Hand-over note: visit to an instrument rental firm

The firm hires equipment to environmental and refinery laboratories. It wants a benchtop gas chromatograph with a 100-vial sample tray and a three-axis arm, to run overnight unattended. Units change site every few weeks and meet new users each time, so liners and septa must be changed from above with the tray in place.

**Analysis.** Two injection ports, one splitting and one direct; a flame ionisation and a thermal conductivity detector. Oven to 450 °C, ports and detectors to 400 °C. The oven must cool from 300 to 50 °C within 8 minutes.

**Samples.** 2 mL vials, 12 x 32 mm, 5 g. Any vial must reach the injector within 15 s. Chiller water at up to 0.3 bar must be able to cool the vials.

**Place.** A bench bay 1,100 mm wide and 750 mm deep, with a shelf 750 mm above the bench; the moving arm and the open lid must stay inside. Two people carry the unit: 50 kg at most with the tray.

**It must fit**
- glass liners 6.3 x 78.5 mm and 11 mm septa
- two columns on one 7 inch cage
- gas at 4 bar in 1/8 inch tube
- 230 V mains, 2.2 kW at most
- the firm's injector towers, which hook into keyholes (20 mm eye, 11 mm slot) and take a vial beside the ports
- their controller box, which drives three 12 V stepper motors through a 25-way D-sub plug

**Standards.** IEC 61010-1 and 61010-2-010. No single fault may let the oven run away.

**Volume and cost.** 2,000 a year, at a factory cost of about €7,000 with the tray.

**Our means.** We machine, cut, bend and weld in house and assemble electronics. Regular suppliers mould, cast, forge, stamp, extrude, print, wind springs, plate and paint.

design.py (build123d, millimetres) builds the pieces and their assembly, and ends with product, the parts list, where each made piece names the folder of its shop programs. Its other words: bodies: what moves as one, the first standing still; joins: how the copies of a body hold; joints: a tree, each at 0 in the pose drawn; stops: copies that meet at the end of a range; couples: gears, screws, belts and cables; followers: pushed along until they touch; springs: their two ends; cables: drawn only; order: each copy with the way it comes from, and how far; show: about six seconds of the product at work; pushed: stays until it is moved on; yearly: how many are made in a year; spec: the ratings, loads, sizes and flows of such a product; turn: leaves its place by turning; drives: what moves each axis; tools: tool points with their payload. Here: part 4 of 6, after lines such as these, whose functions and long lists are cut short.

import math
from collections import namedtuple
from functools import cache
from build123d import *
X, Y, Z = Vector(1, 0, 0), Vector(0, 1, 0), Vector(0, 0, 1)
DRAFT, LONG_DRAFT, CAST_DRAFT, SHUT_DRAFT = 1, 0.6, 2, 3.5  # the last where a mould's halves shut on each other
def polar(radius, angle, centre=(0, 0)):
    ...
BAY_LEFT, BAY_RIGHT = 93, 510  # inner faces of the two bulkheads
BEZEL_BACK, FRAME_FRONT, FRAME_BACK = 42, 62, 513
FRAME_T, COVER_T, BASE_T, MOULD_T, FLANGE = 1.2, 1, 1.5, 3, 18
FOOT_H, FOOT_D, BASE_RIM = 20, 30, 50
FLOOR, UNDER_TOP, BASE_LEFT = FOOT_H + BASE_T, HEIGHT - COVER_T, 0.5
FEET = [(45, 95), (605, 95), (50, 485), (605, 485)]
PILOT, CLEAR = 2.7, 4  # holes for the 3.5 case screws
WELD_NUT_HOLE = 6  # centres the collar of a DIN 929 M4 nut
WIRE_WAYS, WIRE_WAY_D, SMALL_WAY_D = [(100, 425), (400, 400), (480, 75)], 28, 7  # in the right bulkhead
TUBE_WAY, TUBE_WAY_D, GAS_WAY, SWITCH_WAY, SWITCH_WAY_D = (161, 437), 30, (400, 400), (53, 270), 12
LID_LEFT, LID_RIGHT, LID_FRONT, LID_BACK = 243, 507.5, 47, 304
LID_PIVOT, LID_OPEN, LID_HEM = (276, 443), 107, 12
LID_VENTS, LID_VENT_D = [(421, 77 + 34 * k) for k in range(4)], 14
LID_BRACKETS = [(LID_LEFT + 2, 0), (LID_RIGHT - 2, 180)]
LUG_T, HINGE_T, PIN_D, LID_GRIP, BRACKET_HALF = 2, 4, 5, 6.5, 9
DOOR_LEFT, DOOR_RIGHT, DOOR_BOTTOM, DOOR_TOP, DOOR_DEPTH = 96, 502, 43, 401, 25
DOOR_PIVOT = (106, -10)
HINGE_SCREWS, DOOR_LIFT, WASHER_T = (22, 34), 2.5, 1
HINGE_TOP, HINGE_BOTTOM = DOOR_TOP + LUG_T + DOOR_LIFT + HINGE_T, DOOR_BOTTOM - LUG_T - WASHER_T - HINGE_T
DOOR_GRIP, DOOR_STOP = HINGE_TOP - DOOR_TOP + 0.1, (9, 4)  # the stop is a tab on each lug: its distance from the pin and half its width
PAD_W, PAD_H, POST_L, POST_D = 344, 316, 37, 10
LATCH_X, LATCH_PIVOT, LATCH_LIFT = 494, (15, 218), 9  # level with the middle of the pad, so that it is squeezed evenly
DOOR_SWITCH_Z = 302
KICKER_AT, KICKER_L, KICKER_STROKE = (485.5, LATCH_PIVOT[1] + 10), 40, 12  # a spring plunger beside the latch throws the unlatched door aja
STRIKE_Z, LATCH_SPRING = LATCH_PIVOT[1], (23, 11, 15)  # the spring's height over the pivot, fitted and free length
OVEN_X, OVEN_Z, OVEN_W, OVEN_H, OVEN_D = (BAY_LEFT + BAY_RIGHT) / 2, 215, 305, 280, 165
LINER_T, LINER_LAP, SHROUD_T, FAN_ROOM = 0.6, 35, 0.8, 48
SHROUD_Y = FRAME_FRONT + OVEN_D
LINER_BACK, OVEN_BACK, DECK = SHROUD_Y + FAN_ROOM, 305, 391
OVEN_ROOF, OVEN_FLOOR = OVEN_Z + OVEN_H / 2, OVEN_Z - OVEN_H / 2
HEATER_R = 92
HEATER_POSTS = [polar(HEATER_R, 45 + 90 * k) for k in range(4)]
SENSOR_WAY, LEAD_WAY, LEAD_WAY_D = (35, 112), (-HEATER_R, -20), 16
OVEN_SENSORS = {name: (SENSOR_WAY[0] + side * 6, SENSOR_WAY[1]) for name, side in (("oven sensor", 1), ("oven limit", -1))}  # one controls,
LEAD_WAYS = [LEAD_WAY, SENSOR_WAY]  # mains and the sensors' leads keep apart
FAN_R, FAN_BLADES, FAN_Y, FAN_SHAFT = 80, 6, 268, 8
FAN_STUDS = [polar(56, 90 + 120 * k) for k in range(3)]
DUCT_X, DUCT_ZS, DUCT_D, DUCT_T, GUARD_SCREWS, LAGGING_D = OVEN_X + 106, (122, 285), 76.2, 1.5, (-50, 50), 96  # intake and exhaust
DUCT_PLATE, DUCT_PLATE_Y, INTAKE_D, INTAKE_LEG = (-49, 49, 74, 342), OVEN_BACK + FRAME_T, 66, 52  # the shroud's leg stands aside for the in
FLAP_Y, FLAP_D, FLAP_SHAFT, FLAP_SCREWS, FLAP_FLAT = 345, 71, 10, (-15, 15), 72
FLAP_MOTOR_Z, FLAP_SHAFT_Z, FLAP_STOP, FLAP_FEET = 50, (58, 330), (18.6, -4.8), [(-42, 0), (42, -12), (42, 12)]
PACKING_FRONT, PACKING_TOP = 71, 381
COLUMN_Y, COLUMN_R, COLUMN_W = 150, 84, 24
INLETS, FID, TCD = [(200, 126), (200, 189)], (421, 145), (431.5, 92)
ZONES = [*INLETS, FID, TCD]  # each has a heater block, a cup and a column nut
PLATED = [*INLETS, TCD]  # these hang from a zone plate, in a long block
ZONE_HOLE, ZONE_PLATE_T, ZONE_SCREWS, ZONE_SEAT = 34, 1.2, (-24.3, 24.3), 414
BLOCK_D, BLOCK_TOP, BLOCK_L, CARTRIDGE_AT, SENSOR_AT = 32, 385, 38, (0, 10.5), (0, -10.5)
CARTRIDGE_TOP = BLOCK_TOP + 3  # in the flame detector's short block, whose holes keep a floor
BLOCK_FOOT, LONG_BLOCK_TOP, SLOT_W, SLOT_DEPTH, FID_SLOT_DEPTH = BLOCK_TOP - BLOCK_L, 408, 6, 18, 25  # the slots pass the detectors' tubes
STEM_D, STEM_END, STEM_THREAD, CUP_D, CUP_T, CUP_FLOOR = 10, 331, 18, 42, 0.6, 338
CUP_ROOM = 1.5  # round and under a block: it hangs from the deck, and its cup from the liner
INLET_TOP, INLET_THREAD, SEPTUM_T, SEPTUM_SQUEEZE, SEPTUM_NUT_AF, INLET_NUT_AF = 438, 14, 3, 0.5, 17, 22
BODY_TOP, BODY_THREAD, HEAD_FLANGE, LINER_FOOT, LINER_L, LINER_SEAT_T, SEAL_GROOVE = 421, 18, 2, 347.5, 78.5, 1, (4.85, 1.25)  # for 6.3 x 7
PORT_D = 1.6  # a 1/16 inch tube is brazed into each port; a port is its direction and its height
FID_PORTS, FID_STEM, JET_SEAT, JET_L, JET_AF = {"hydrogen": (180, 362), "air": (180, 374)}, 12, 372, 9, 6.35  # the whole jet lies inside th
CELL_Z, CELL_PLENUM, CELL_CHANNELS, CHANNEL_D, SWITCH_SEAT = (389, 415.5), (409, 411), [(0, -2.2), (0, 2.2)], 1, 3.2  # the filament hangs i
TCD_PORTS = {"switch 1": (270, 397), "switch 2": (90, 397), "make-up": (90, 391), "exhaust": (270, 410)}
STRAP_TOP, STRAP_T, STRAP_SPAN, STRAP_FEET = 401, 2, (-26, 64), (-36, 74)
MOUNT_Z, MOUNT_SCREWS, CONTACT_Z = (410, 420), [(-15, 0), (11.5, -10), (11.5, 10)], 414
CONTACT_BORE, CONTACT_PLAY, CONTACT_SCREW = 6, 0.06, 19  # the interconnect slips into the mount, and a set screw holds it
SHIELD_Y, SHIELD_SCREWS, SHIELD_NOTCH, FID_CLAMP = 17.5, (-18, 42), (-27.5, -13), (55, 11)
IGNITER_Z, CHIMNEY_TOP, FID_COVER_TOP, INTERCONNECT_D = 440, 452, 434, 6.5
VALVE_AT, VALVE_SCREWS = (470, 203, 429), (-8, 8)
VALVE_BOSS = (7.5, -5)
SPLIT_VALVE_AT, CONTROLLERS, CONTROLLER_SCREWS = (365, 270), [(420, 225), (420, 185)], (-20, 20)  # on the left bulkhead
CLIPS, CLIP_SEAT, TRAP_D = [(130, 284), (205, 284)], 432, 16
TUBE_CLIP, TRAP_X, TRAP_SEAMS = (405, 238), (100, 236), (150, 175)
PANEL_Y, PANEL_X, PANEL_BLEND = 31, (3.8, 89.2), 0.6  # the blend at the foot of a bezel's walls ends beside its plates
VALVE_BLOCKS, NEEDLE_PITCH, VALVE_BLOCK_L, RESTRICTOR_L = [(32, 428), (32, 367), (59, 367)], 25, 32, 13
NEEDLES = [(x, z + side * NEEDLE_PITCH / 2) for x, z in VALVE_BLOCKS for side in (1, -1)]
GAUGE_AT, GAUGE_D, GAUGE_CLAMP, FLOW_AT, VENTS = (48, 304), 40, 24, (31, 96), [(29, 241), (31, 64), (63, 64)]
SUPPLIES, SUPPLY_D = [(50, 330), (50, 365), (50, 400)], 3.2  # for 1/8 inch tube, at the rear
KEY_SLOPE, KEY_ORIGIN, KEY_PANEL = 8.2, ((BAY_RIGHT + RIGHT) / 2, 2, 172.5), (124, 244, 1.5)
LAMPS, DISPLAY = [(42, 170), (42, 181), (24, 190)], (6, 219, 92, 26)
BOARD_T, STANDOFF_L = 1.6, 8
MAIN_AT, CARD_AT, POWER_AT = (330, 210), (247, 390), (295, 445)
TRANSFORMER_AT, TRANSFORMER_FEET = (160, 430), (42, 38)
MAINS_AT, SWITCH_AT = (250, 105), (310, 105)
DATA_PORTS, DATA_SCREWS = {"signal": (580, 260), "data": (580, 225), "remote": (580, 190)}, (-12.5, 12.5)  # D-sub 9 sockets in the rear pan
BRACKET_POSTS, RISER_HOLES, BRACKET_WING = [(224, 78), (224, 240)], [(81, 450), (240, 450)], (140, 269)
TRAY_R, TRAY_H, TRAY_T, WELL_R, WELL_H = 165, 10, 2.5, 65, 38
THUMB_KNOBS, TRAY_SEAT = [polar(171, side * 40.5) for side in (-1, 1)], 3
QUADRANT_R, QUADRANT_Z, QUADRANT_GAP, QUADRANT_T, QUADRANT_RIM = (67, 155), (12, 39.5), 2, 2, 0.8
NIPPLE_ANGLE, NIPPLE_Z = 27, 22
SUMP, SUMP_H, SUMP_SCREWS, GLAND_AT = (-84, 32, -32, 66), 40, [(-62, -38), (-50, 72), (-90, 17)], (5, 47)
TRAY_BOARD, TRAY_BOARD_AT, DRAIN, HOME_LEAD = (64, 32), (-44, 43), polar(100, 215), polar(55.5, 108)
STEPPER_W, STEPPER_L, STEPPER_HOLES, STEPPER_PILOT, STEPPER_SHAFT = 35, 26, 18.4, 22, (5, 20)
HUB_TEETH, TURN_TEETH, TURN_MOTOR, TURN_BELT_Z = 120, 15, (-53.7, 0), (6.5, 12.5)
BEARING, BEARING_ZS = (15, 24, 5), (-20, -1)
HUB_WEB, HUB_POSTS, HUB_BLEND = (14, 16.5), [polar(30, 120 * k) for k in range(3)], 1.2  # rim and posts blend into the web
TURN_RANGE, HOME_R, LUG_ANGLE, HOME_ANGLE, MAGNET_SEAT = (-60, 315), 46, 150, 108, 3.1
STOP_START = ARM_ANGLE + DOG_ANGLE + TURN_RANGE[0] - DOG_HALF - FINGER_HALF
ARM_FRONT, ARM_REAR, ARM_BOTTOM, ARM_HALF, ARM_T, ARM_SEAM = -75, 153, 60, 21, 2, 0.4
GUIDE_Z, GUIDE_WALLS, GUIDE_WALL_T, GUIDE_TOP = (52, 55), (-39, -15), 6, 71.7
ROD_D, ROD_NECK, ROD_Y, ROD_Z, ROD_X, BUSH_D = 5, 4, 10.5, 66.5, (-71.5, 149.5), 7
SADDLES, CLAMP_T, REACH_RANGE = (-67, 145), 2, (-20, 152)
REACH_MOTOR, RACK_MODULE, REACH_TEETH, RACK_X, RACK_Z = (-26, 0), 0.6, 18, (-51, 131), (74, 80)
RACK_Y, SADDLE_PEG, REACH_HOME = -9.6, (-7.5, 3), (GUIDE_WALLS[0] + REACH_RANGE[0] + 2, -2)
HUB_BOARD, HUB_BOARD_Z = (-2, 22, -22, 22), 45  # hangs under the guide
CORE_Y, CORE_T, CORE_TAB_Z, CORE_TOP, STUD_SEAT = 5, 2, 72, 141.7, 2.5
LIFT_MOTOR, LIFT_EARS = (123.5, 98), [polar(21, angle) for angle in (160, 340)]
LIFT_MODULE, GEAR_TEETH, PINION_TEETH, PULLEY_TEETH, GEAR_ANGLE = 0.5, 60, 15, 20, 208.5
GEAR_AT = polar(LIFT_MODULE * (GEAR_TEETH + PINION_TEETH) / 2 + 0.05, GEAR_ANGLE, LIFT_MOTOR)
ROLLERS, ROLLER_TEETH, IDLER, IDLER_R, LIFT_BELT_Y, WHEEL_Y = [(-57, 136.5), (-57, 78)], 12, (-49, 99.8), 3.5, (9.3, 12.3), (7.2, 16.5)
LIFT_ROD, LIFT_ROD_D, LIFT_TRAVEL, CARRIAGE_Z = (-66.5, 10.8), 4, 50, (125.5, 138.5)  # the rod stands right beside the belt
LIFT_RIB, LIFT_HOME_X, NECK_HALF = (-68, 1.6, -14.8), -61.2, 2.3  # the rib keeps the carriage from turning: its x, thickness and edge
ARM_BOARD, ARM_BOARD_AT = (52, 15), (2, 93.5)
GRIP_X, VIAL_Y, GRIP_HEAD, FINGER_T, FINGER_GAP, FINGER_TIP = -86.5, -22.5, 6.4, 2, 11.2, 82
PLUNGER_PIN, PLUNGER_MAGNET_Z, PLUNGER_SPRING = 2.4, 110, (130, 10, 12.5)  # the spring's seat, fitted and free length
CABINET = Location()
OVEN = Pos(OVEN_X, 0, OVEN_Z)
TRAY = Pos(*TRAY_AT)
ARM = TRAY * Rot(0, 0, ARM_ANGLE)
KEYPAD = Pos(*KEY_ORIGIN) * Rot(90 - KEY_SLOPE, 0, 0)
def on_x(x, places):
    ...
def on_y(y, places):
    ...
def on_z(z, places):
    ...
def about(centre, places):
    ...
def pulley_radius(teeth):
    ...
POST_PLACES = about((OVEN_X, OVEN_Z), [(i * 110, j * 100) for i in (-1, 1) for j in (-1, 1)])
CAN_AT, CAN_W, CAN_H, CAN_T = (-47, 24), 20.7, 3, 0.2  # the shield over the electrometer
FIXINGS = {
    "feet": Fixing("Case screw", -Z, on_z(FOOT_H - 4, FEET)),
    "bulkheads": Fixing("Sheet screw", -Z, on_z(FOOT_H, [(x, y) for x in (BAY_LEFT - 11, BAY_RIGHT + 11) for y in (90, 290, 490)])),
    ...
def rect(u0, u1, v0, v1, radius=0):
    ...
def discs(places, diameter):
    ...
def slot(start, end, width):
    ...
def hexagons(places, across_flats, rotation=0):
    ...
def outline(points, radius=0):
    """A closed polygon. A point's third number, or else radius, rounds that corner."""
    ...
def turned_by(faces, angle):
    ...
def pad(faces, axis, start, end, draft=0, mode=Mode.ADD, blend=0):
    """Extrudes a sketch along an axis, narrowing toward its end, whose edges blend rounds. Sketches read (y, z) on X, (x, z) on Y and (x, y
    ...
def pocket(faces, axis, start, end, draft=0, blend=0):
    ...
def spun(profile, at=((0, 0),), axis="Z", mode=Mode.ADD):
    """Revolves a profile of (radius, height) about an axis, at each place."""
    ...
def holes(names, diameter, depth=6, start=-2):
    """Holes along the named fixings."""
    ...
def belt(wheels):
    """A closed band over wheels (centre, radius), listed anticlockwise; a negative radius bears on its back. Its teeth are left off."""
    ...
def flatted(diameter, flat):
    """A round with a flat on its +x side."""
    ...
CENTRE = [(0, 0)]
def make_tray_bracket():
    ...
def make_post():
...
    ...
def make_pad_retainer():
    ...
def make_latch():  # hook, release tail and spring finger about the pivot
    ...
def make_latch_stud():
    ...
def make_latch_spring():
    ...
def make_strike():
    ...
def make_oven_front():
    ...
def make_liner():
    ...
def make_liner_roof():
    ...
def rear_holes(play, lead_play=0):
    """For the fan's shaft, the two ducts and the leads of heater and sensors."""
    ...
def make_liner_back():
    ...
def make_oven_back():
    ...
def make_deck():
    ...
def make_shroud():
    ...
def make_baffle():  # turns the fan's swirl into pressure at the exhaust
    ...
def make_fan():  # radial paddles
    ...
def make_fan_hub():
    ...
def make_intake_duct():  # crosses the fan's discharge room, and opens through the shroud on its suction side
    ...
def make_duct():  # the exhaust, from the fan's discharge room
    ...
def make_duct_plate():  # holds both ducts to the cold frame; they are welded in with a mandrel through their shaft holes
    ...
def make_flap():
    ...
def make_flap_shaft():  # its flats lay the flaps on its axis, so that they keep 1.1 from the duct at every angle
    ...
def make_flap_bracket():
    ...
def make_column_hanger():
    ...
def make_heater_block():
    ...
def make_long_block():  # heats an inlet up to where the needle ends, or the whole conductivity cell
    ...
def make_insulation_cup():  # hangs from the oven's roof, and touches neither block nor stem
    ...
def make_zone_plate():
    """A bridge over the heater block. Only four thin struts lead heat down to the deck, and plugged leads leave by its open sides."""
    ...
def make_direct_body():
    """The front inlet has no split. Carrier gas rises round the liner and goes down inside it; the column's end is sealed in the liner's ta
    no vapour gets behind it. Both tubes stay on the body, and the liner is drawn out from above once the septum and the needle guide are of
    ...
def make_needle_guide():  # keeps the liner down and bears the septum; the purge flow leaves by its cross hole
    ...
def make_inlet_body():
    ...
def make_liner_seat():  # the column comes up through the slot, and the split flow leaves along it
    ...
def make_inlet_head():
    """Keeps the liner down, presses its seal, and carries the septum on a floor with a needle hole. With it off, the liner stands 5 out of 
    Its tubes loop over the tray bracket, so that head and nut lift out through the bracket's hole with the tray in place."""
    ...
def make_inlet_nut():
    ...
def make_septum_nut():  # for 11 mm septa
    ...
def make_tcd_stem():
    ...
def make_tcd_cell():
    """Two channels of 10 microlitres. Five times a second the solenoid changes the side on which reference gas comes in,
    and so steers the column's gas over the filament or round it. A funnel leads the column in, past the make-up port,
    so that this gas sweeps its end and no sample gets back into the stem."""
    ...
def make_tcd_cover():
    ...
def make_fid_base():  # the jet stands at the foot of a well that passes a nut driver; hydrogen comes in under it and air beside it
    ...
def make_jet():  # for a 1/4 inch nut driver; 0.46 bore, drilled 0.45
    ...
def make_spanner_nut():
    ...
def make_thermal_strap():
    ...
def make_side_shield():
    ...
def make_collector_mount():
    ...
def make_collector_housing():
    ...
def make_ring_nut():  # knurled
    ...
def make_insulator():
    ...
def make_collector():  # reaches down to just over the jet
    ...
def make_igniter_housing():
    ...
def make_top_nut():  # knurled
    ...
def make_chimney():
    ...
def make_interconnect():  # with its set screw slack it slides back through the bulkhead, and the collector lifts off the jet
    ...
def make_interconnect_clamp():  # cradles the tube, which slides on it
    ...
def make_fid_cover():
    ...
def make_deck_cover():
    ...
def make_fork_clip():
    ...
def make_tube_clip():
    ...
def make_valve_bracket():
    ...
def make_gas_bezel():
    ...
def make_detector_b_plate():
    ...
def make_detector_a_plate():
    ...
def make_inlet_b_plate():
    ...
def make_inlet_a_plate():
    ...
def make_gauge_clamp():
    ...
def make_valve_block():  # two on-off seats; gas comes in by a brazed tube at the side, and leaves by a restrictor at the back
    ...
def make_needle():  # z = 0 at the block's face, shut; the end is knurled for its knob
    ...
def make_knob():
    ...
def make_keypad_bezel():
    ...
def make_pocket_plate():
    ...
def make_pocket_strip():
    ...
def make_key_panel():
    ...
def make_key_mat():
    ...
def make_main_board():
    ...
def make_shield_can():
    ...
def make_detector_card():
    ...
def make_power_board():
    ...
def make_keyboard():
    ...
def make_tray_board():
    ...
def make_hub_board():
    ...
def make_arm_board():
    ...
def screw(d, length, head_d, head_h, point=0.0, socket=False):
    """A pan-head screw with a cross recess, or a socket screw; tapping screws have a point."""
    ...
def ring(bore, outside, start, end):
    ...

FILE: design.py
@cache
def nut(d, across_flats, height):
    with BuildPart() as part:
        pad(hexagons(CENTRE, across_flats), "Z", 0, height)
        pocket(discs(CENTRE, d), "Z", 0, height)
    return part.part


@cache
def revolved(*profile):
    with BuildPart() as part:
        spun(profile)
    return part.part


@cache
def slab(x0, x1, y0, y1, z0, z1):
    with BuildPart() as part:
        pad(rect(x0, x1, y0, y1), "Z", z0, z1)
    return part.part


@cache
def snap_bushing(hole, bore, wall):
    """Its collar lies on z = 0, and its barb catches behind the wall."""
    r = hole / 2
    return revolved((bore / 2, -wall - 2), (r - 0.3, -wall - 2), (r + 0.35, -wall), (r, -wall), (r, 0), (r + 0.7 + r / 15, 0), (r + 0.7 + r / 15, 1.2), (bore / 2, 1.2))


@cache
def e_clip():
    with BuildPart() as part:
        pad(discs(CENTRE, 7), "Z", 0, 0.6)
        pocket(discs(CENTRE, 3.2) + rect(0, 4, -1.35, 1.35), "Z", 0, 0.6)
    return part.part


@cache
def o_ring(bore, cord):
    with BuildPart() as part:
        Torus((bore + cord) / 2, cord / 2)
    return part.part


def make_stepper():
    half, cut = STEPPER_W / 2, 3.5
    with BuildPart() as part:
        pad(outline([polar(math.hypot(half, half - cut), 90 * k + side * math.degrees(math.atan2(half - cut, half))) for k in range(4) for side in (-1, 1)]), "Z", -STEPPER_L, 0)
        pad(discs(CENTRE, STEPPER_PILOT), "Z", 0, 2)
        pocket(discs(CENTRE, STEPPER_SHAFT[0] + 0.05), "Z", 2 - STEPPER_L, 2)
        pocket(discs([polar(STEPPER_HOLES, 45 + 90 * k) for k in range(4)], 3), "Z", -5.5, 0)
    return part.part


def motor_shaft(diameter, back, length, flat, flat_from):
    with BuildPart() as part:
        pad(discs(CENTRE, diameter), "Z", back, flat_from)
        pad(flatted(diameter, flat), "Z", flat_from, length)
    return part.part


def make_lift_motor():
    with BuildPart() as part:
        spun([(0, -24.5), (5, -24.5), (5, -22), (17.5, -22), (17.5, 0), (5, 0), (5, 1.5), (1.53, 1.5), (1.53, -20), (0, -20)])
        pad(slot(*[(u, -v) for u, v in LIFT_EARS], 7), "Z", -1, 0)
        pocket(discs([(u, -v) for u, v in LIFT_EARS], 3.2) + discs(CENTRE, 3.06), "Z", -1, 0)
    return part.part


def make_turn_pulley():
    (low, high), rim = TURN_BELT_Z, pulley_radius(TURN_TEETH)
    with BuildPart() as part:
        spun([(0, low - 1.3), (6.5, low - 1.3), (6.5, low - 0.3), (rim, low - 0.3), (rim, high + 0.3), (6.5, high + 0.3), (6.5, high + 1), (0, high + 1)])
        pocket(flatted(STEPPER_SHAFT[0] - 0.04, 0.48), "Z", 0, HUB_WEB[0])
    return part.part


def make_turn_belt():
    with BuildPart() as part:
        pad(belt([((0, 0), pulley_radius(HUB_TEETH)), (TURN_MOTOR, pulley_radius(TURN_TEETH))]), "Z", *TURN_BELT_Z)
    return part.part


def make_lift_belt():
    with BuildPart() as part:
        pad(belt([*[(at, pulley_radius(ROLLER_TEETH)) for at in ROLLERS], (GEAR_AT, pulley_radius(PULLEY_TEETH)), (IDLER, -IDLER_R)]), "Y", *LIFT_BELT_Y)
    return part.part


def make_tray_plug():
    with BuildPart() as part:
        pad(outline([(-27, -42, 2), (27, -42, 2), (27, -20, 4), (9, -6), (7, 0), (-7, 0), (-9, -6), (-27, -20, 4)]), "Y", -8, 8)
        pad(outline([(-19.5, -4, 1.5), (19.5, -4, 1.5), (18, 4, 1.5), (-18, 4, 1.5)]), "Z", -42, -48)  # D-sub 25
        pocket([face for z in (-25, -30, -35) for face in rect(-28, 28, z - 1, z + 1)], "Y", -8, -7.2)
    return part.part


def make_fan_motor():
    with BuildPart() as part:
        spun([(0, 86), (30, 86), (44, 76), (44, 8), (20, 4), (FAN_SHAFT / 2 + 0.03, 4), (FAN_SHAFT / 2 + 0.03, 80), (0, 80)], axis="Y")
        pad([face for x, z in FAN_STUDS for face in slot((x * 0.7, z * 0.7), (x, z), 12)], "Y", 0, 8)
        pad([face for x, z in FAN_STUDS for face in slot((x * 0.7, z * 0.7), (x * 0.74, z * 0.74), 12)], "Y", 8, 12)
        pocket(discs(FAN_STUDS, 4.5), "Y", 0, 8)
    return part.part


def make_oven_heater():
    with BuildPart() as part:
        spun([(HEATER_R - 4, 10, 3.9), (HEATER_R + 4, 10, 3.9), (HEATER_R + 4, 18, 3.9), (HEATER_R - 4, 18, 3.9)], axis="Y")
        pad(discs(HEATER_POSTS, 13), "Y", 0, 22)
        pocket(discs(HEATER_POSTS, 4), "Y", 0, 10)
    return part.part


def make_transformer():
    with BuildPart() as part:
        pad(rect(-52, 52, -46, 46, 3), "Z", 0, 2)
        pad(rect(-57, 57, -28, 28), "Z", 2, 97)
        pad(rect(-34, 34, 22, 80, 12), "Y", -50, 50)
        pocket(discs([(i * TRANSFORMER_FEET[0], j * TRANSFORMER_FEET[1]) for i in (-1, 1) for j in (-1, 1)], 4.5), "Z", 0, 2)
    return part.part


def panel_unit(width, height, depth, mouth):
    """A snap-in mains part: its collar lies on z = 0 and its body behind."""
    with BuildPart() as part:
        pad(rect(-width / 2, width / 2, -height / 2, height / 2, 1), "Z", -depth, 0)
        pad(outline([(side * (width / 2 + rise), z) for side, steps in ((1, 1), (-1, -1)) for rise, z in [(0, -7), (0.5, -COVER_T), (0, -COVER_T)][::steps]]), "Y", -4, 4)
        pad(rect(-width / 2 - 2, width / 2 + 2, -height / 2 - 2, height / 2 + 2, 2), "Z", 0, 2)
        pad(rect(3 - width / 2, width / 2 - 3, 3 - height / 2, height / 2 - 3, 2), "Z", 2, 2 + mouth, mode=Mode.ADD if mouth > 0 else Mode.SUBTRACT)
    return part.part


def make_door_switch():
    with BuildPart() as part:
        pad(rect(-6, 6, -17, 17, 2), "Y", -3, 0)
        pad(rect(-6, 6, -6, 6, 1), "Y", -32, -3)
        pocket(discs([(0, -12), (0, 12)], CLEAR), "Y", -3, 0)
    return part.part


def make_solenoid_valve():
    with BuildPart() as part:
        spun([(0, -48), (3, -48), (3, -44), (5.5, -44), (5.5, -26), (10.5, -26, 1), (10.5, -22), (11.5, -22), (11.5, -4), (10.5, -4), (10.5, 0), (0, 0)], axis="X")
        pad(rect(0, 22, -14, 14, 2), "Z", -13, 13)
        pad(discs([VALVE_BOSS], 10), "Y", -14, -17)
        spun([(0, 22), (3.8, 22), (3.8, 24.5, 1.2), (0, 24.5)], [(side * 8, 8) for side in (-1, 1)], "X")  # the heads of its two screws
        pocket([face for side in (-1, 1) for face in rect(side * 8 - 0.4, side * 8 + 0.4, 4, 12)], "X", 23.5, 24.5)
        pocket(discs([(11, d) for d in VALVE_SCREWS], 3), "Y", 7, 14)
    return part.part


def make_vent_trap():
    r, length, seams = TRAP_D / 2, TRAP_X[1] - TRAP_X[0], [x - TRAP_X[0] for x in TRAP_SEAMS]
    with BuildPart() as part:
        pad(discs(CENTRE, TRAP_D), "Z", 0, seams[1])
        pad(hexagons(CENTRE, r * math.sqrt(3), 30), "Z", seams[1], length)
        for z in seams:
            spun([(r - 0.6, z - 2), (r, z - 2), (r, z - 1), (r - 0.6, z - 1)], mode=Mode.SUBTRACT)
    return part.part


def make_direct_liner():  # its taper grips the column's end
    with BuildPart() as part:
        spun([(1.5, 0), (3.15, 0), (3.15, LINER_L), (2, LINER_L), (2, 14), (0.3, 10)])
        pocket(discs([(0, LINER_L - 4)], 1.6), "X", 0, 4)
    return part.part


def make_pressure_controller():
    with BuildPart() as part:
        pad(rect(-30, 30, -13, 13, 2), "X", 0, -27)
        pocket(discs([(d, 0) for d in CONTROLLER_SCREWS], 3), "X", 0, -7)
    return part.part


def make_restrictor():
    with BuildPart() as part:
        pad(hexagons(CENTRE, 8), "Z", 0, RESTRICTOR_L)
        pad(discs(CENTRE, 5), "Z", 0, -4.5)
        pocket(discs(CENTRE, PORT_D), "Z", -4.5, RESTRICTOR_L)
    return part.part


def make_data_port():
    with BuildPart() as part:
        pad(rect(-15.4, 15.4, -6.25, 6.25, 1), "Y", 0, -4)
        pad(outline([(-7.4, -4), (7.4, -4), (8.6, 4), (-8.6, 4)], 2), "Y", -9, 6)
        pocket(discs([(d, 0) for d in DATA_SCREWS], 3), "Y", 0, -4)
    return part.part


def make_weld_nut():
    with BuildPart() as part:
        add(nut(4, 9, 3.5))
        add(ring(4, WELD_NUT_HOLE - 0.05, -0.55, 0))
    return part.part


def make_duct_lagging():  # chamfered for the duct's weld bead; also seals the gap between duct and rear panel
    bore, front = DUCT_D / 2, DUCT_PLATE_Y + FRAME_T
    with BuildPart() as part:
        spun([(bore, front + 5), (bore + 5, front), (LAGGING_D / 2, front), (LAGGING_D / 2, FRAME_BACK), (bore, FRAME_BACK)], axis="Y")
        pocket(discs([(0, FLAP_Y)], FLAP_SHAFT + 1), "Z", -LAGGING_D, LAGGING_D)
    return part.part


def make_cup_packing():
    r, block, top = CUP_D / 2 - CUP_T, BLOCK_D / 2 + CUP_ROOM, OVEN_ROOF - LINER_T - CUP_FLOOR
    with BuildPart() as part:
        spun([(9.5, CUP_T), (r, CUP_T, 3), (r, top), (block, top), (block, BLOCK_FOOT - CUP_FLOOR - CUP_ROOM), (9.5, BLOCK_FOOT - CUP_FLOOR - CUP_ROOM)])
    return part.part


def make_tcd_filament():
    top = CELL_Z[1]
    with BuildPart() as part:
        spun([(0, CELL_PLENUM[1]), (2.97, CELL_PLENUM[1]), (2.97, top), (4, top), (4, top + 1), (0, top + 1)])
        pad(discs(CELL_CHANNELS[1:], 0.3), "Z", CELL_PLENUM[1], TCD_PORTS["switch 2"][1] + 3)
    return part.part


def make_gauge():
    r = GAUGE_D / 2
    with BuildPart() as part:
        spun([(0, -36), (5, -36), (5, -24), (r, -24), (r, 0), (r + 2.5, 0), (r + 2, 5, 1), (r - 2.2, 5), (r - 2.2, 3), (r - 1.5, 3), (r - 1.5, 2), (0, 2)])
    return part.part


def make_gauge_dial():
    with BuildPart() as part:
        pad(discs(CENTRE, GAUGE_D - 3.2), "Z", 2, 3)
        pocket([face for k in range(13) for face in turned_by(rect(14, 17, -0.3, 0.3), 225 - 22.5 * k)], "Z", 3, 2.7)
        pad(turned_by(outline([(-5, -1), (14, -0.3), (14, 0.3), (-5, 1)]), 225) + discs(CENTRE, 4), "Z", 3, 3.8)
    return part.part


def gas_fitting(outer_tube):
    with BuildPart() as part:
        pad(hexagons(CENTRE, 13), "Z", 0, 3)
        spun([(0, -14), (5, -14), (5, 0), (4, 0), (4, 8), (0, 8)])
        pocket(discs(CENTRE, PORT_D), "Z", -14, 0)
        pocket(discs(CENTRE, outer_tube), "Z", 0, 8)
    return part.part


def make_column_nut():
    with BuildPart() as part:
        pad(hexagons(CENTRE, 13), "Z", -4, 6)
        pocket(discs(CENTRE, STEM_D), "Z", 0, 6)
        pocket(discs(CENTRE, 1), "Z", -4, 0)
    return part.part


def make_roof_insulation():
    with BuildPart() as part:
        pad(rect(OVEN_X - OVEN_W / 2 - LINER_T, OVEN_X + OVEN_W / 2 + LINER_T, PACKING_FRONT, OVEN_BACK), "Z", OVEN_ROOF, PACKING_TOP)
        pocket(discs(ZONES, ZONE_HOLE), "Z", OVEN_ROOF, PACKING_TOP)
        holes("hanger", 12, 12)
    return part.part


def make_rear_insulation():
    with BuildPart() as part:
        pad(rect(1.5 - OVEN_W / 2, OVEN_W / 2 - 1.5, -OVEN_H / 2, OVEN_H / 2), "Y", LINER_BACK + LINER_T, OVEN_BACK)
        pocket(rear_holes(0), "Y", LINER_BACK, OVEN_BACK)
        holes("shroud", 12, 12)
        holes("duct plate", 5, 8)
    return part.part


def door_packing(less, front, back, diameter):
    with BuildPart() as part:
        pad(rect(less - PAD_W / 2, PAD_W / 2 - less, less - PAD_H / 2, PAD_H / 2 - less, 6), "Y", front, back)
        pocket(discs(about((-OVEN_X, -OVEN_Z), POST_PLACES), diameter), "Y", front, back)
    return part.part


def make_door_pad():  # 25 thick, drawn as the shut door squeezes it
    front, back = COVER_T + POST_L + LINER_T, FRAME_FRONT - FRAME_T
    with BuildPart() as part:
        add(door_packing(1, front, back, 9.2))
        pocket(discs(about((-OVEN_X, -OVEN_Z), POST_PLACES), 23), "Y", front + 6.5, back)
    return part.part


# ---- Places

def facing(point, out, frame=CABINET, turn=0):
    """A place at point whose z runs along out."""
    across = Y if abs(out.X) > 0.9 else X
    return frame * Location(Plane(point, x_dir=across, z_dir=out)) * Rot(0, 0, turn)


def fixed(piece, shape):
    return [facing(point, f.out, f.frame) * shape for f in FIXINGS.values() if f.piece == piece for point in f.points]


def each(places, shape):
    return [place * shape for place in places]


def at_z(z, places):
    return [Pos(*point) for point in on_z(z, places)]


def along_arm(places, y, turn=0):
    """Places whose z runs across the arm."""
    return [facing(point, Y, ARM, turn) for point in on_y(y, places)]


QUARTERS = [TRAY * Rot(0, 0, 90 * k) for k in range(4)]
NIPPLES = [quarter * Rot(0, 0, side * NIPPLE_ANGLE) * facing((QUADRANT_R[1] - 0.05, 0, NIPPLE_Z), X) for quarter in QUARTERS for side in (-1, 1)]
STEPPERS = [TRAY * Pos(*TURN_MOTOR), ARM * Pos(*REACH_MOTOR, GUIDE_Z[0]), Pos(DUCT_X, FLAP_Y, FLAP_MOTOR_Z)]
NEEDLE_PLACES = [facing(point, -Y) for point in on_y(PANEL_Y + MOULD_T, NEEDLES)]
FLOW_PLACE, GAUGE_PLACE = facing((FLOW_AT[0], PANEL_Y + MOULD_T, FLOW_AT[1]), -Y), facing((GAUGE_AT[0], PANEL_Y - COVER_T, GAUGE_AT[1]), -Y)
FAN_PLACE, FID_PLACE, GRIP = facing((0, FAN_Y, 0), -Y, OVEN), Pos(*FID), ARM * Pos(GRIP_X, 0, 0)
LATCH_STUD = facing((DOOR_RIGHT, *LATCH_PIVOT), -X)
LATCH_CLIP = LATCH_STUD * Pos(0, 0, DOOR_RIGHT - LATCH_X + 0.17)
DOOR_PINS = [facing((*DOOR_PIVOT, z), Z) for z in (HINGE_TOP, DOOR_BOTTOM + WASHER_T)]
LID_PINS = [facing((LID_LEFT - 0.3, *LID_PIVOT), -X, turn=180), facing((LID_RIGHT + 0.3, *LID_PIVOT), X, turn=180)]
PIN_CLIPS = [pin * Pos(0, 0, -grip - 0.63) for pins, grip in ((DOOR_PINS, DOOR_GRIP), (LID_PINS, LID_GRIP)) for pin in pins]
KICKER = facing((KICKER_AT[0], FRAME_FRONT - FRAME_T, KICKER_AT[1]), -Y)
BLOCKS = [Pos(*zone, LONG_BLOCK_TOP) * Rot(0, 0, -90) if zone in PLATED else Pos(*zone, CARTRIDGE_TOP) for zone in ZONES]
SPLIT_VALVE = Pos(BAY_LEFT - FRAME_T - 14, *SPLIT_VALVE_AT) * Rot(0, 0, -90)
CONTROLLER_PLACES = [Pos(BAY_LEFT - FRAME_T, *at) for at in CONTROLLERS]
RESTRICTORS = [facing(point, Y) for point in on_y(PANEL_Y + MOULD_T + VALVE_BLOCK_L, NEEDLES)]
HINGES = [facing((DOOR_PIVOT[0], FRAME_FRONT - FRAME_T, z), -Y, turn=turn) for z, turn in ((HINGE_TOP, -90), (HINGE_BOTTOM, 90))]
GROMMETS = [facing(point, X) for point in on_x(BAY_RIGHT + FRAME_T, WIRE_WAYS)] + [facing(point, -X) for point in on_x(BAY_LEFT - FRAME_T, [TUBE_WAY, GAS_WAY])]
HALL_SENSORS = [TRAY * Rot(0, 0, HOME_ANGLE - 90) * Pos(0, HOME_R, HUB_WEB[0] - 3), ARM * Pos(GUIDE_WALLS[0], REACH_HOME[1], GUIDE_TOP - 1.6) * Rot(0, 0, 90),
                facing((LIFT_HOME_X, ARM_T - ARM_HALF, sum(CARRIAGE_Z) / 2), Y, ARM),
                GRIP * Pos(2.9, VIAL_Y, CARRIAGE_Z[0]) * Rot(0, 90 + LONG_DRAFT, 0) * Pos(CARRIAGE_Z[0] - PLUNGER_MAGNET_Z - 4, 0, 0)]
MAGNETS = [ARM * Pos(*polar(HOME_R, LUG_ANGLE), HUB_WEB[0]), ARM * Pos(*REACH_HOME, CORE_TAB_Z), facing((LIFT_HOME_X, -12.4, sum(CARRIAGE_Z) / 2), -Y, ARM), facing((-1, VIAL_Y, PLUNGER_MAGNET_Z), X, GRIP)]
PLUG_AT = (-49, 178, 229)
BOARDS = {"Main board": facing((BAY_RIGHT + STANDOFF_L, *MAIN_AT), X), "Detector card": facing((BAY_RIGHT + STANDOFF_L, *CARD_AT), X),
          "Power board": Pos(*POWER_AT, FOOT_H + STANDOFF_L), "Keyboard": KEYPAD * Pos(0, 0, -STANDOFF_L - BOARD_T), "Tray board": TRAY * Pos(*TRAY_BOARD_AT, 11 - SUMP_H),
          "Hub board": ARM * Pos(0, 0, HUB_BOARD_Z - BOARD_T), "Arm board": facing((ARM_BOARD_AT[0], CORE_Y + CORE_T - STANDOFF_L, ARM_BOARD_AT[1]), -Y, ARM)}

if __name__ == "__main__":
    stepper_rotor = motor_shaft(STEPPER_SHAFT[0], 2.1 - STEPPER_L, STEPPER_SHAFT[1], 0.5, 4)
    side_insulation = slab(0, (BAY_RIGHT - BAY_LEFT - OVEN_W) / 2 - LINER_T - 0.2, PACKING_FRONT, OVEN_BACK, FLOOR, PACKING_TOP)
    floor_insulation = slab(-OVEN_W / 2, OVEN_W / 2, PACKING_FRONT, OVEN_BACK, FLOOR, OVEN_FLOOR - LINER_T)
    foot = revolved((1.9, 0), (FOOT_D / 2, 0), (FOOT_D / 2 - 2, -FOOT_H, 2), (4.5, -FOOT_H), (4.5, -4), (1.9, -4))
    lead_tube = revolved((6, -33), (LEAD_WAY_D / 2 - 0.2, -33), (LEAD_WAY_D / 2 - 0.2, 0), (11, 0), (11, 3), (6, 3))
    gland = revolved((4, -8), (8, -8), (8, 0), (10.7, 0), (10.7, 20), (7.6, 25), (4, 25))
    thumb_knob = revolved((0, 8), (2, 8), (2, 0), (4.5, 0), (4.5, 13), (12, 13, 1), (12, 18, 1.5), (2.5, 18), (2.5, 17), (0, 17))
    flow_controller = revolved((3.03, 10), (5, 10), (5, 0), (16, 0), (16, -42), (0, -42), (0, -10), (3.03, -10))
    glow_plug = revolved((0, -2.5), (2, -2.5), (2, 0), (3.2, 0), (3.2, 5), (1.5, 5), (1.5, 14), (0, 14))
    column = revolved((COLUMN_R, -COLUMN_W / 2), (COLUMN_R + 5, -COLUMN_W / 2, 2), (COLUMN_R + 5, COLUMN_W / 2, 2), (COLUMN_R, COLUMN_W / 2))
    countersunk = revolved((0, -8), (1.15, -8), (1.5, -7.7), (1.5, -1.86), (3.36, 0), (0, 0))
    display = slab(DISPLAY[0] - DISPLAY[2] / 2, DISPLAY[0] + DISPLAY[2] / 2, DISPLAY[1] - DISPLAY[3] / 2, DISPLAY[1] + DISPLAY[3] / 2, -STANDOFF_L, -KEY_PANEL[2])
    insulator, knob, bushing = make_insulator(), make_knob(), ring(ROD_D + 0.04, BUSH_D + 0.05, -GUIDE_WALL_T / 2, GUIDE_WALL_T / 2)
    assembly = Compound(children=[
        CABINET * make_base(),  # Base-1
        *each(at_z(FOOT_H, FEET), foot),  # Foot
        CABINET * make_left_bulkhead(),  # Left bulkhead-1
        CABINET * make_right_bulkhead(),  # Right bulkhead-1
        *each(GROMMETS, snap_bushing(WIRE_WAY_D, 24, FRAME_T)),  # Grommet
        facing((BAY_RIGHT + FRAME_T, *SWITCH_WAY), X) * snap_bushing(SWITCH_WAY_D, 9.6, FRAME_T),  # Switch bushing-1
        CABINET * make_rear_panel(),  # Rear panel-1
        *each([Pos(*point) for point in on_y(FRAME_BACK, DATA_PORTS.values())], make_data_port()),  # Data port
        *each([Pos(DUCT_X, FRAME_BACK + COVER_T, z) for z in DUCT_ZS], make_duct_guard()),  # Duct guard
        CABINET * make_left_top(),  # Left top-1
        CABINET * make_rear_top(),  # Rear top-1
        CABINET * make_right_cover(),  # Right cover-1
        CABINET * make_left_cover(),  # Left cover-1
        CABINET * make_top_rail(),  # Top rail-1
        CABINET * make_lid(),  # Lid-1
        Pos(*(Vector(LID_VENTS[1]) + Vector(LID_VENTS[2])) / 2 + UNDER_TOP * Z) * make_lid_strip(),  # Lid strip-1
        *each([Pos(x, LID_PIVOT[0], DECK) * Rot(0, 0, angle) for x, angle in LID_BRACKETS], make_lid_bracket()),  # Lid bracket
        *each(LID_PINS, make_lid_pin()),  # Lid pin
        *each(DOOR_PINS, make_hinge_pin()),  # Hinge pin
        *each(HINGES, make_hinge_bracket()),  # Hinge bracket
        *each([Pos(*DOOR_PIVOT, z) for z in (HINGE_BOTTOM + HINGE_T, DOOR_TOP + LUG_T, DOOR_TOP + LUG_T + WASHER_T, DOOR_BOTTOM)], ring(5.3, 10, 0, WASHER_T)),  # Hinge washer
        CABINET * make_door_skin(),  # Door skin-1
        *each([Pos(*DOOR_PIVOT, DOOR_TOP), Pos(*DOOR_PIVOT, DOOR_BOTTOM) * Rot(0, 180, 0)], make_door_lug()),  # Door lug
        *each([facing(point, Y) for point in on_y(COVER_T, POST_PLACES)], make_door_post()),  # Door post
        OVEN * door_packing(2, COVER_T + 2.5, COVER_T + POST_L, POST_D + 0.2),  # Door insulation-1
        OVEN * make_door_pan(),  # Door pan-1
        OVEN * make_door_pad(),  # Door pad-1
        *each([facing(point, Y) for point in on_y(COVER_T + POST_L + LINER_T, POST_PLACES)], make_pad_retainer()),  # Pad retainer
        Pos(LATCH_X, *LATCH_PIVOT) * make_latch(),  # Latch-1
        LATCH_STUD * make_latch_stud(),  # Latch stud-1
        facing((LATCH_X + LUG_T / 2, COVER_T, LATCH_PIVOT[1] + LATCH_SPRING[0]), Y) * make_latch_spring(),  # Latch spring-1
        CABINET * make_strike(),  # Strike-1
        KICKER * revolved((0, -8), (5, -8), (5, 0), (7, 0), (7, KICKER_L), (3.05, KICKER_L), (3.05, 4), (0, 4)),  # Kicker-1
        KICKER * revolved((0, 6), (3, 6), (3, FRAME_FRONT - FRAME_T - COVER_T, 2.5), (0, FRAME_FRONT - FRAME_T - COVER_T)),  # Kicker pin-1
        Pos(LATCH_X, FRAME_FRONT - FRAME_T, DOOR_SWITCH_Z) * make_door_switch(),  # Door switch-1
        facing((DOOR_RIGHT - COVER_T, DOOR_DEPTH - 7, DOOR_SWITCH_Z), -X) * ring(0, 10, 0, 4),  # Door magnet-1
        CABINET * make_oven_front(),  # Oven front-1
        OVEN * make_liner(),  # Liner-1
        CABINET * make_liner_roof(),  # Liner roof-1
        OVEN * make_liner_back(),  # Liner back-1
        OVEN * make_oven_back(),  # Oven back-1
        CABINET * make_deck(),  # Deck-1
        *each([Pos(BAY_LEFT + 0.1, 0, 0), Pos(OVEN_X + OVEN_W / 2 + LINER_T + 0.1, 0, 0)], side_insulation),  # Side insulation
        Pos(OVEN_X, 0, 0) * floor_insulation,  # Floor insulation-1
        CABINET * make_roof_insulation(),  # Roof insulation-1
        OVEN * make_rear_insulation(),  # Rear insulation-1
        *each([facing(point, Y, OVEN) for point in on_y(OVEN_BACK + FRAME_T, LEAD_WAYS)], lead_tube),  # Lead tube
        OVEN * make_baffle(),  # Baffle-1
        OVEN * make_shroud(),  # Shroud-1
        OVEN * Pos(0, SHROUD_Y + SHROUD_T, 0) * make_oven_heater(),  # Oven heater-1
        *each([facing(point, -Y, OVEN) for point in on_y(SHROUD_Y, OVEN_SENSORS.values())], revolved((0, -6), (1.5, -6), (1.5, 0), (4, 0), (4, 0.6), (1.5, 0.6), (1.5, 30), (0, 30))),  # Oven sensor
        FAN_PLACE * make_fan(),  # Fan-1
        FAN_PLACE * make_fan_hub(),  # Fan hub-1

        FAN_PLACE * facing((FAN_SHAFT / 2 - 0.5 + 6, 0, 8), X) * ring(0, 4, -6, 0),  # Fan set screw-1
        OVEN * Pos(0, OVEN_BACK + FRAME_T, 0) * make_fan_motor(),  # Fan motor-1
        FAN_PLACE * motor_shaft(FAN_SHAFT, FAN_Y - OVEN_BACK - 81, 14, 0.5, -4),  # Fan rotor-1
        Pos(DUCT_X, 0, DUCT_ZS[0]) * make_intake_duct(),  # Intake duct-1
        Pos(DUCT_X, 0, DUCT_ZS[1]) * make_duct(),  # Duct-1
        Pos(DUCT_X, DUCT_PLATE_Y, 0) * make_duct_plate(),  # Duct plate-1
        *each([Pos(DUCT_X, 0, z) for z in DUCT_ZS], make_duct_lagging()),  # Duct lagging
        *each([Pos(DUCT_X, FLAP_Y - SHROUD_T / 2, z) for z in DUCT_ZS], make_flap()),  # Flap
        Pos(DUCT_X, FLAP_Y, 0) * make_flap_shaft(),  # Flap shaft-1
        Pos(DUCT_X, FLAP_Y, 0) * make_flap_bracket(),  # Flap bracket-1
        CABINET * make_column_hanger(),  # Column hanger-1
        facing((0, COLUMN_Y, 0), Y, OVEN) * column,  # Column-1
        Pos(*FID, BLOCK_TOP) * make_heater_block(),  # Heater block-1
        *each([*BLOCKS[:2], BLOCKS[3]], make_long_block()),  # Long block
        *each([block * Pos(*CARTRIDGE_AT) for block in BLOCKS], ring(0, 6.3, -BLOCK_L, 0)),  # Cartridge heater
        *each([block * Pos(*SENSOR_AT) for block in BLOCKS], ring(0, 3.15, -BLOCK_L, 0)),  # Zone sensor
        *each(at_z(CUP_FLOOR, ZONES), make_insulation_cup()),  # Insulation cup
        *each(at_z(CUP_FLOOR, ZONES), make_cup_packing()),  # Cup packing
        *each(at_z(STEM_END, ZONES), make_column_nut()),  # Column nut
        *each(at_z(DECK, PLATED), make_zone_plate()),  # Zone plate
        Pos(*INLETS[0]) * make_direct_body(),  # Direct body-1
        Pos(*INLETS[0], LINER_FOOT) * make_direct_liner(),  # Direct liner-1
        Pos(*INLETS[0]) * make_needle_guide(),  # Needle guide-1
        Pos(*INLETS[1]) * make_inlet_body(),  # Inlet body-1
        Pos(*INLETS[1], LINER_FOOT - LINER_SEAT_T) * make_liner_seat(),  # Liner seat-1
        Pos(*INLETS[1], LINER_FOOT) * ring(4, 6.3, 0, LINER_L),  # Glass liner-1
        Pos(*INLETS[1], BODY_TOP) * ring(6.3, 2 * SEAL_GROOVE[0], -SEAL_GROOVE[1], 0),  # Liner seal-1
        Pos(*INLETS[1]) * make_inlet_head(),  # Inlet head-1
        Pos(*INLETS[1], BODY_TOP) * make_inlet_nut(),  # Inlet nut-1
        *each(at_z(INLET_TOP, INLETS), ring(0, 11, 0, SEPTUM_T)),  # Septum
        *each(at_z(INLET_TOP, INLETS), make_septum_nut()),  # Septum nut
        Pos(*TCD) * make_tcd_cell(),  # TCD cell-1
        Pos(*TCD) * make_tcd_stem(),  # TCD stem-1
        Pos(*TCD) * make_tcd_filament(),  # TCD filament-1
        CABINET * make_tcd_cover(),  # TCD cover-1
        FID_PLACE * make_thermal_strap(),  # Thermal strap-1
        *each([FID_PLACE * Pos(sum(SHIELD_SCREWS) / 2, 0, DECK) * Rot(0, 0, angle) * Pos(0, SHIELD_Y, 0) for angle in (0, 180)], make_side_shield()),  # Side shield
        FID_PLACE * make_fid_base(),  # FID base-1
        Pos(*FID, STRAP_TOP) * make_spanner_nut(),  # Spanner nut-1
        Pos(*FID, JET_SEAT) * make_jet(),  # Jet-1
        Pos(*FID, MOUNT_Z[0] - 4) * ring(10, 15, 0, 1.2),  # Collector gasket-1
        FID_PLACE * make_collector_housing(),  # Collector housing-1
        Pos(*FID, MOUNT_Z[0]) * make_collector_mount(),  # Collector mount-1
        Pos(*FID, MOUNT_Z[1]) * make_ring_nut(),  # Ring nut-1
        *each([Pos(*FID, MOUNT_Z[1] + rise) for rise in (-3, 2)], insulator),  # Insulator
        Pos(*FID, MOUNT_Z[1]) * make_collector(),  # Collector-1
        Pos(*FID, MOUNT_Z[1] + 5) * make_igniter_housing(),  # Igniter housing-1
        Pos(*FID, MOUNT_Z[1] + 12) * ring(12.3, 16, 0, 0.5),  # Spring washer-1
        Pos(*FID, MOUNT_Z[1] + 4.5) * make_top_nut(),  # Top nut-1
        facing((FID[0] + 6, FID[1], IGNITER_Z), X) * glow_plug,  # Glow plug-1
        Pos(*FID, MOUNT_Z[1] + 24) * make_chimney(),  # Chimney-1
        facing((FID[0] + 12, FID[1], CONTACT_Z), X) * make_interconnect(),  # Interconnect-1
        facing((FID[0] + 3, FID[1], CONTACT_Z), X) * revolved((0, 0), (1.2, 0), (1.2, 9), (2.04, 9), (2.04, BAY_RIGHT + 15 - FID[0]), (0, BAY_RIGHT + 15 - FID[0])),  # Contact probe-1
        facing((CONTACT_SCREW, (CONTACT_BORE - CONTACT_PLAY) / 2 + 10, CONTACT_Z), Y, FID_PLACE) * ring(0, 3, -10, 0),  # Mount set screw-1
        FID_PLACE * make_interconnect_clamp(),  # Interconnect clamp-1
        FID_PLACE * make_fid_cover(),  # FID cover-1
        CABINET * make_deck_cover(),  # Deck cover-1
        *each(at_z(DECK, CLIPS), make_fork_clip()),  # Fork clip
        Pos(*TUBE_CLIP, DECK) * make_tube_clip(),  # Tube clip-1
        facing((TRAP_X[0], CLIPS[0][1], CLIP_SEAT), X) * make_vent_trap(),  # Vent trap-1
        CABINET * make_valve_bracket(),  # Valve bracket-1
        *each([Pos(*VALVE_AT), SPLIT_VALVE], make_solenoid_valve()),  # Solenoid valve
        CONTROLLER_PLACES[0] * make_pressure_controller(),  # Back-pressure controller-1
        CONTROLLER_PLACES[1] * make_pressure_controller(),  # Pressure controller-1
        CABINET * make_gas_bezel(),  # Gas bezel-1
        CABINET * make_detector_b_plate(),  # Detector B plate-1
        CABINET * make_detector_a_plate(),  # Detector A plate-1
        CABINET * make_inlet_b_plate(),  # Inlet B plate-1
        CABINET * make_inlet_a_plate(),  # Inlet A plate-1
        *each([Pos(*point) for point in on_y(PANEL_Y + MOULD_T, VALVE_BLOCKS)], make_valve_block()),  # Valve block
        *each([place * Pos(0, 0, -3.5) for place in NEEDLE_PLACES], o_ring(6, 1)),  # Needle seal
        *each(NEEDLE_PLACES, make_needle()),  # Needle
        *each([RESTRICTORS[n - 1] for n in (1, 2, 3, 5)], make_restrictor()),  # Fine restrictor
        *each([RESTRICTORS[n - 1] for n in (4, 6)], make_restrictor()),  # Coarse restrictor
        *each([place * Pos(0, 0, 5) for place in NEEDLE_PLACES] + [FLOW_PLACE * Pos(0, 0, 11)], knob),  # Knob
        FLOW_PLACE * flow_controller,  # Flow controller-1
        FLOW_PLACE * ring(0, 6, -9.9, 22),  # Flow stem-1
        GAUGE_PLACE * make_gauge(),  # Gauge-1
        GAUGE_PLACE * make_gauge_dial(),  # Gauge dial-1
        Pos(GAUGE_AT[0], PANEL_Y, GAUGE_AT[1]) * make_gauge_clamp(),  # Gauge clamp-1
        *each([facing(p, -Y) for p in on_y(PANEL_Y - COVER_T, VENTS[::2])], gas_fitting(PORT_D)),  # Vent fitting
        facing(on_y(PANEL_Y - COVER_T, VENTS)[1], -Y) * gas_fitting(PORT_D),  # Split fitting-1
        *each([facing(p, Y) for p in on_y(FRAME_BACK + COVER_T, SUPPLIES)], gas_fitting(SUPPLY_D)),  # Gas fitting
        CABINET * make_keypad_bezel(),  # Keypad bezel-1
        CABINET * make_pocket_plate(),  # Pocket plate-1
        CABINET * make_pocket_strip(),  # Pocket strip-1
        KEYPAD * make_key_panel(),  # Key panel-1
        *each([KEYPAD * place for place in at_z(0, LAMPS)], revolved((0, -6.4), (1.45, -6.4), (1.45, -2.5), (1.56, -1.5), (1.56, 0), (1.9, 0), (1.4, 0.6), (0, 0.8))),  # Light pipe
        KEYPAD * make_key_mat(),  # Key mat-1
        BOARDS["Keyboard"] * make_keyboard(),  # Keyboard-1
        KEYPAD * display,  # Display-1
        BOARDS["Main board"] * make_main_board(),  # Main board-1
        BOARDS["Detector card"] * make_detector_card(),  # Detector card-1
        BOARDS["Detector card"] * Pos(*CAN_AT, BOARD_T) * make_shield_can(),  # Shield can-1
        BOARDS["Power board"] * make_power_board(),  # Power board-1
        Pos(*TRANSFORMER_AT, FLOOR) * make_transformer(),  # Transformer-1
        facing((MAINS_AT[0], FRAME_BACK + COVER_T, MAINS_AT[1]), Y) * panel_unit(32, 24, 26, -18),  # Mains inlet-1
        facing((SWITCH_AT[0], FRAME_BACK + COVER_T, SWITCH_AT[1]), Y) * panel_unit(30, 22, 24, 3),  # Mains switch-1
        *each(at_z(DECK, BRACKET_POSTS), make_post()),  # Post
        CABINET * make_tray_bracket(),  # Tray bracket-1
        TRAY * make_tray_base(),  # Tray base-1
        *each([TRAY * place for place in at_z(TRAY_SEAT, THUMB_KNOBS)], thumb_knob),  # Thumb knob
        *each(QUARTERS, make_quadrant()),  # Quadrant
        *each(QUARTERS, make_quadrant_floor()),  # Quadrant floor
        *each(NIPPLES, make_nipple()),  # Nipple
        TRAY * make_sump(),  # Sump-1
        BOARDS["Tray board"] * make_tray_board(),  # Tray board-1
        facing((*GLAND_AT, -SUMP_H), -Z, TRAY) * gland,  # Cable gland-1
        TRAY * Pos(*GLAND_AT, TRAY_T - SUMP_H) * nut(16, 19, 4),  # Gland nut-1
        Pos(*PLUG_AT) * Rot(0, 0, -15) * make_tray_plug(),  # Tray plug-1
        *each([place * Rot(0, 0, 45) for place in STEPPERS], make_stepper()),  # Stepper
        *each(STEPPERS, stepper_rotor),  # Stepper rotor
        STEPPERS[0] * make_turn_pulley(),  # Turn pulley-1
        TRAY * make_turn_belt(),  # Turn belt-1
        TRAY * make_bearing_housing(),  # Bearing housing-1
        *each([TRAY * Pos(0, 0, z) for z in BEARING_ZS], ring(18, BEARING[1], 0, BEARING[2])),  # Outer ring
        *each([TRAY * Pos(0, 0, z) for z in BEARING_ZS], ring(BEARING[0], 17.9, 0, BEARING[2])),  # Inner ring
        TRAY * Pos(0, 0, BEARING_ZS[0]) * revolved((7.5, 0), (8.9, 0), (8.9, -0.6), (12.5, -1.5), (12.5, -5), (7.5, -5)),  # Lock nut-1
        TRAY * Pos(0, 0, BEARING_ZS[0] + BEARING[2]) * make_bearing_spacer(),  # Bearing spacer-1
        TRAY * Rot(0, 0, STOP_START) * make_stop_ring(),  # Stop ring-1
        ARM * make_spindle(),  # Spindle-1
        ARM * revolved((4, BEARING_ZS[0] - 7), (5.03, BEARING_ZS[0] - 7), (5.03, HUB_WEB[1]), (6.5, HUB_WEB[1]), (6.5, HUB_WEB[1] + 1), (4, HUB_WEB[1] + 1)),  # Spindle sleeve-1
        ARM * make_hub(),  # Hub-1
        ARM * make_guide(),  # Guide-1
        BOARDS["Hub board"] * make_hub_board(),  # Hub board-1
        ARM * make_hub_cover(),  # Hub cover-1
        *each([facing((x, side * ROD_Y, ROD_Z), X, ARM) for x in GUIDE_WALLS for side in (-1, 1)], bushing),  # Bushing
        ARM * Pos(*REACH_MOTOR) * make_reach_pinion(),  # Reach pinion-1
        *each([facing((ROD_X[0], side * ROD_Y, ROD_Z), X, ARM) for side in (-1, 1)], make_slide_rod()),  # Slide rod
        *each([ARM * Pos(x, 0, ROD_Z) for x in SADDLES], make_saddle()),  # Saddle
        *each([ARM * Pos(x, 0, ROD_Z - ROD_NECK / 2 - CLAMP_T) for x in SADDLES], make_rod_clamp()),  # Rod clamp
        ARM * make_arm_core(),  # Arm core-1
        ARM * make_rack(),  # Rack-1
        ARM * make_left_arm_half(),  # Left arm half-1
        ARM * make_right_arm_half(),  # Right arm half-1
        BOARDS["Arm board"] * make_arm_board(),  # Arm board-1
        *each(along_arm([LIFT_MOTOR], CORE_Y), make_lift_motor()),  # Lift motor
        *each(along_arm([LIFT_MOTOR], CORE_Y, -GEAR_ANGLE), motor_shaft(3, -19.9, 12, 0.4, 4)),  # Lift rotor
        *each(along_arm([LIFT_MOTOR], WHEEL_Y[1] - 4.5, -GEAR_ANGLE), make_lift_pinion()),  # Lift pinion
        *each(along_arm([GEAR_AT], WHEEL_Y[0], -GEAR_ANGLE), make_lift_gear()),  # Lift gear
        *each(along_arm(ROLLERS, WHEEL_Y[0]), make_roller()),  # Roller
        *each(along_arm([*ROLLERS, GEAR_AT], CORE_Y), make_wheel_stud()),  # Wheel stud
        *each(along_arm([IDLER], WHEEL_Y[0]), make_idler()),  # Idler
        *each(along_arm([IDLER], CORE_Y), make_idler_stud()),  # Idler stud
        ARM * make_lift_belt(),  # Lift belt-1
        ARM * Pos(*LIFT_ROD, CORE_TAB_Z) * make_lift_rod(),  # Lift rod-1
        *each([ARM * Pos(*LIFT_ROD, z) * Rot(0, 0, -90) for z in clip_heights()] + [LATCH_CLIP, *PIN_CLIPS], e_clip()),  # Clip
        ARM * make_carriage(),  # Carriage-1
        GRIP * make_outer_finger(),  # Outer finger-1
        GRIP * make_inner_finger(),  # Inner finger-1
        GRIP * make_gripper_cover(),  # Gripper cover-1
        GRIP * make_plunger(),  # Plunger-1
        GRIP * Pos(0, VIAL_Y, PLUNGER_SPRING[0]) * make_plunger_spring(),  # Plunger spring-1
        *each(HALL_SENSORS, slab(-2, 2, -1.5, 1.5, 0, 1.5)),  # Hall sensor
        *each(MAGNETS, ring(0, 3, 0, 2)),  # Magnet
        *fixed("Case screw", screw(3.5, 9.5, 6.6, 2.9, 2.8)),  # Case screw
        *fixed("Sheet screw", screw(3.5, 6.5, 6.6, 2.9, 2.8)),  # Sheet screw
        *fixed("Plastic screw", screw(2.9, 9.5, 5.5, 2.4, 2.3)),  # Plastic screw
        *fixed("Shell screw", screw(2.9, 13, 5.5, 2.4, 2.3)),  # Shell screw
        *fixed("Rack screw", screw(2.2, 6.5, 4.2, 1.8, 1.8)),  # Rack screw
        *fixed("Screw M4x8", screw(4, 8, 8, 3.1)),  # Screw M4x8
        *fixed("Screw M4x16", screw(4, 16, 8, 3.1)),  # Screw M4x16
        *fixed("Screw M4x25", screw(4, 25, 7, 4, socket=True)),  # Screw M4x25
        *fixed("Screw M3x6", screw(3, 6, 5.6, 2.4)),  # Screw M3x6
        *fixed("Screw M3x14", screw(3, 14, 5.6, 2.4)),  # Screw M3x14
        *fixed("Screw M3x16", screw(3, 16, 5.6, 2.4)),  # Screw M3x16
        *fixed("Screw M3x35", screw(3, 35, 5.6, 2.4)),  # Screw M3x35
        *fixed("Countersunk screw", countersunk),  # Countersunk screw
        *fixed("Finger bolt", screw(2, 12, 4, 1.6)),  # Finger bolt
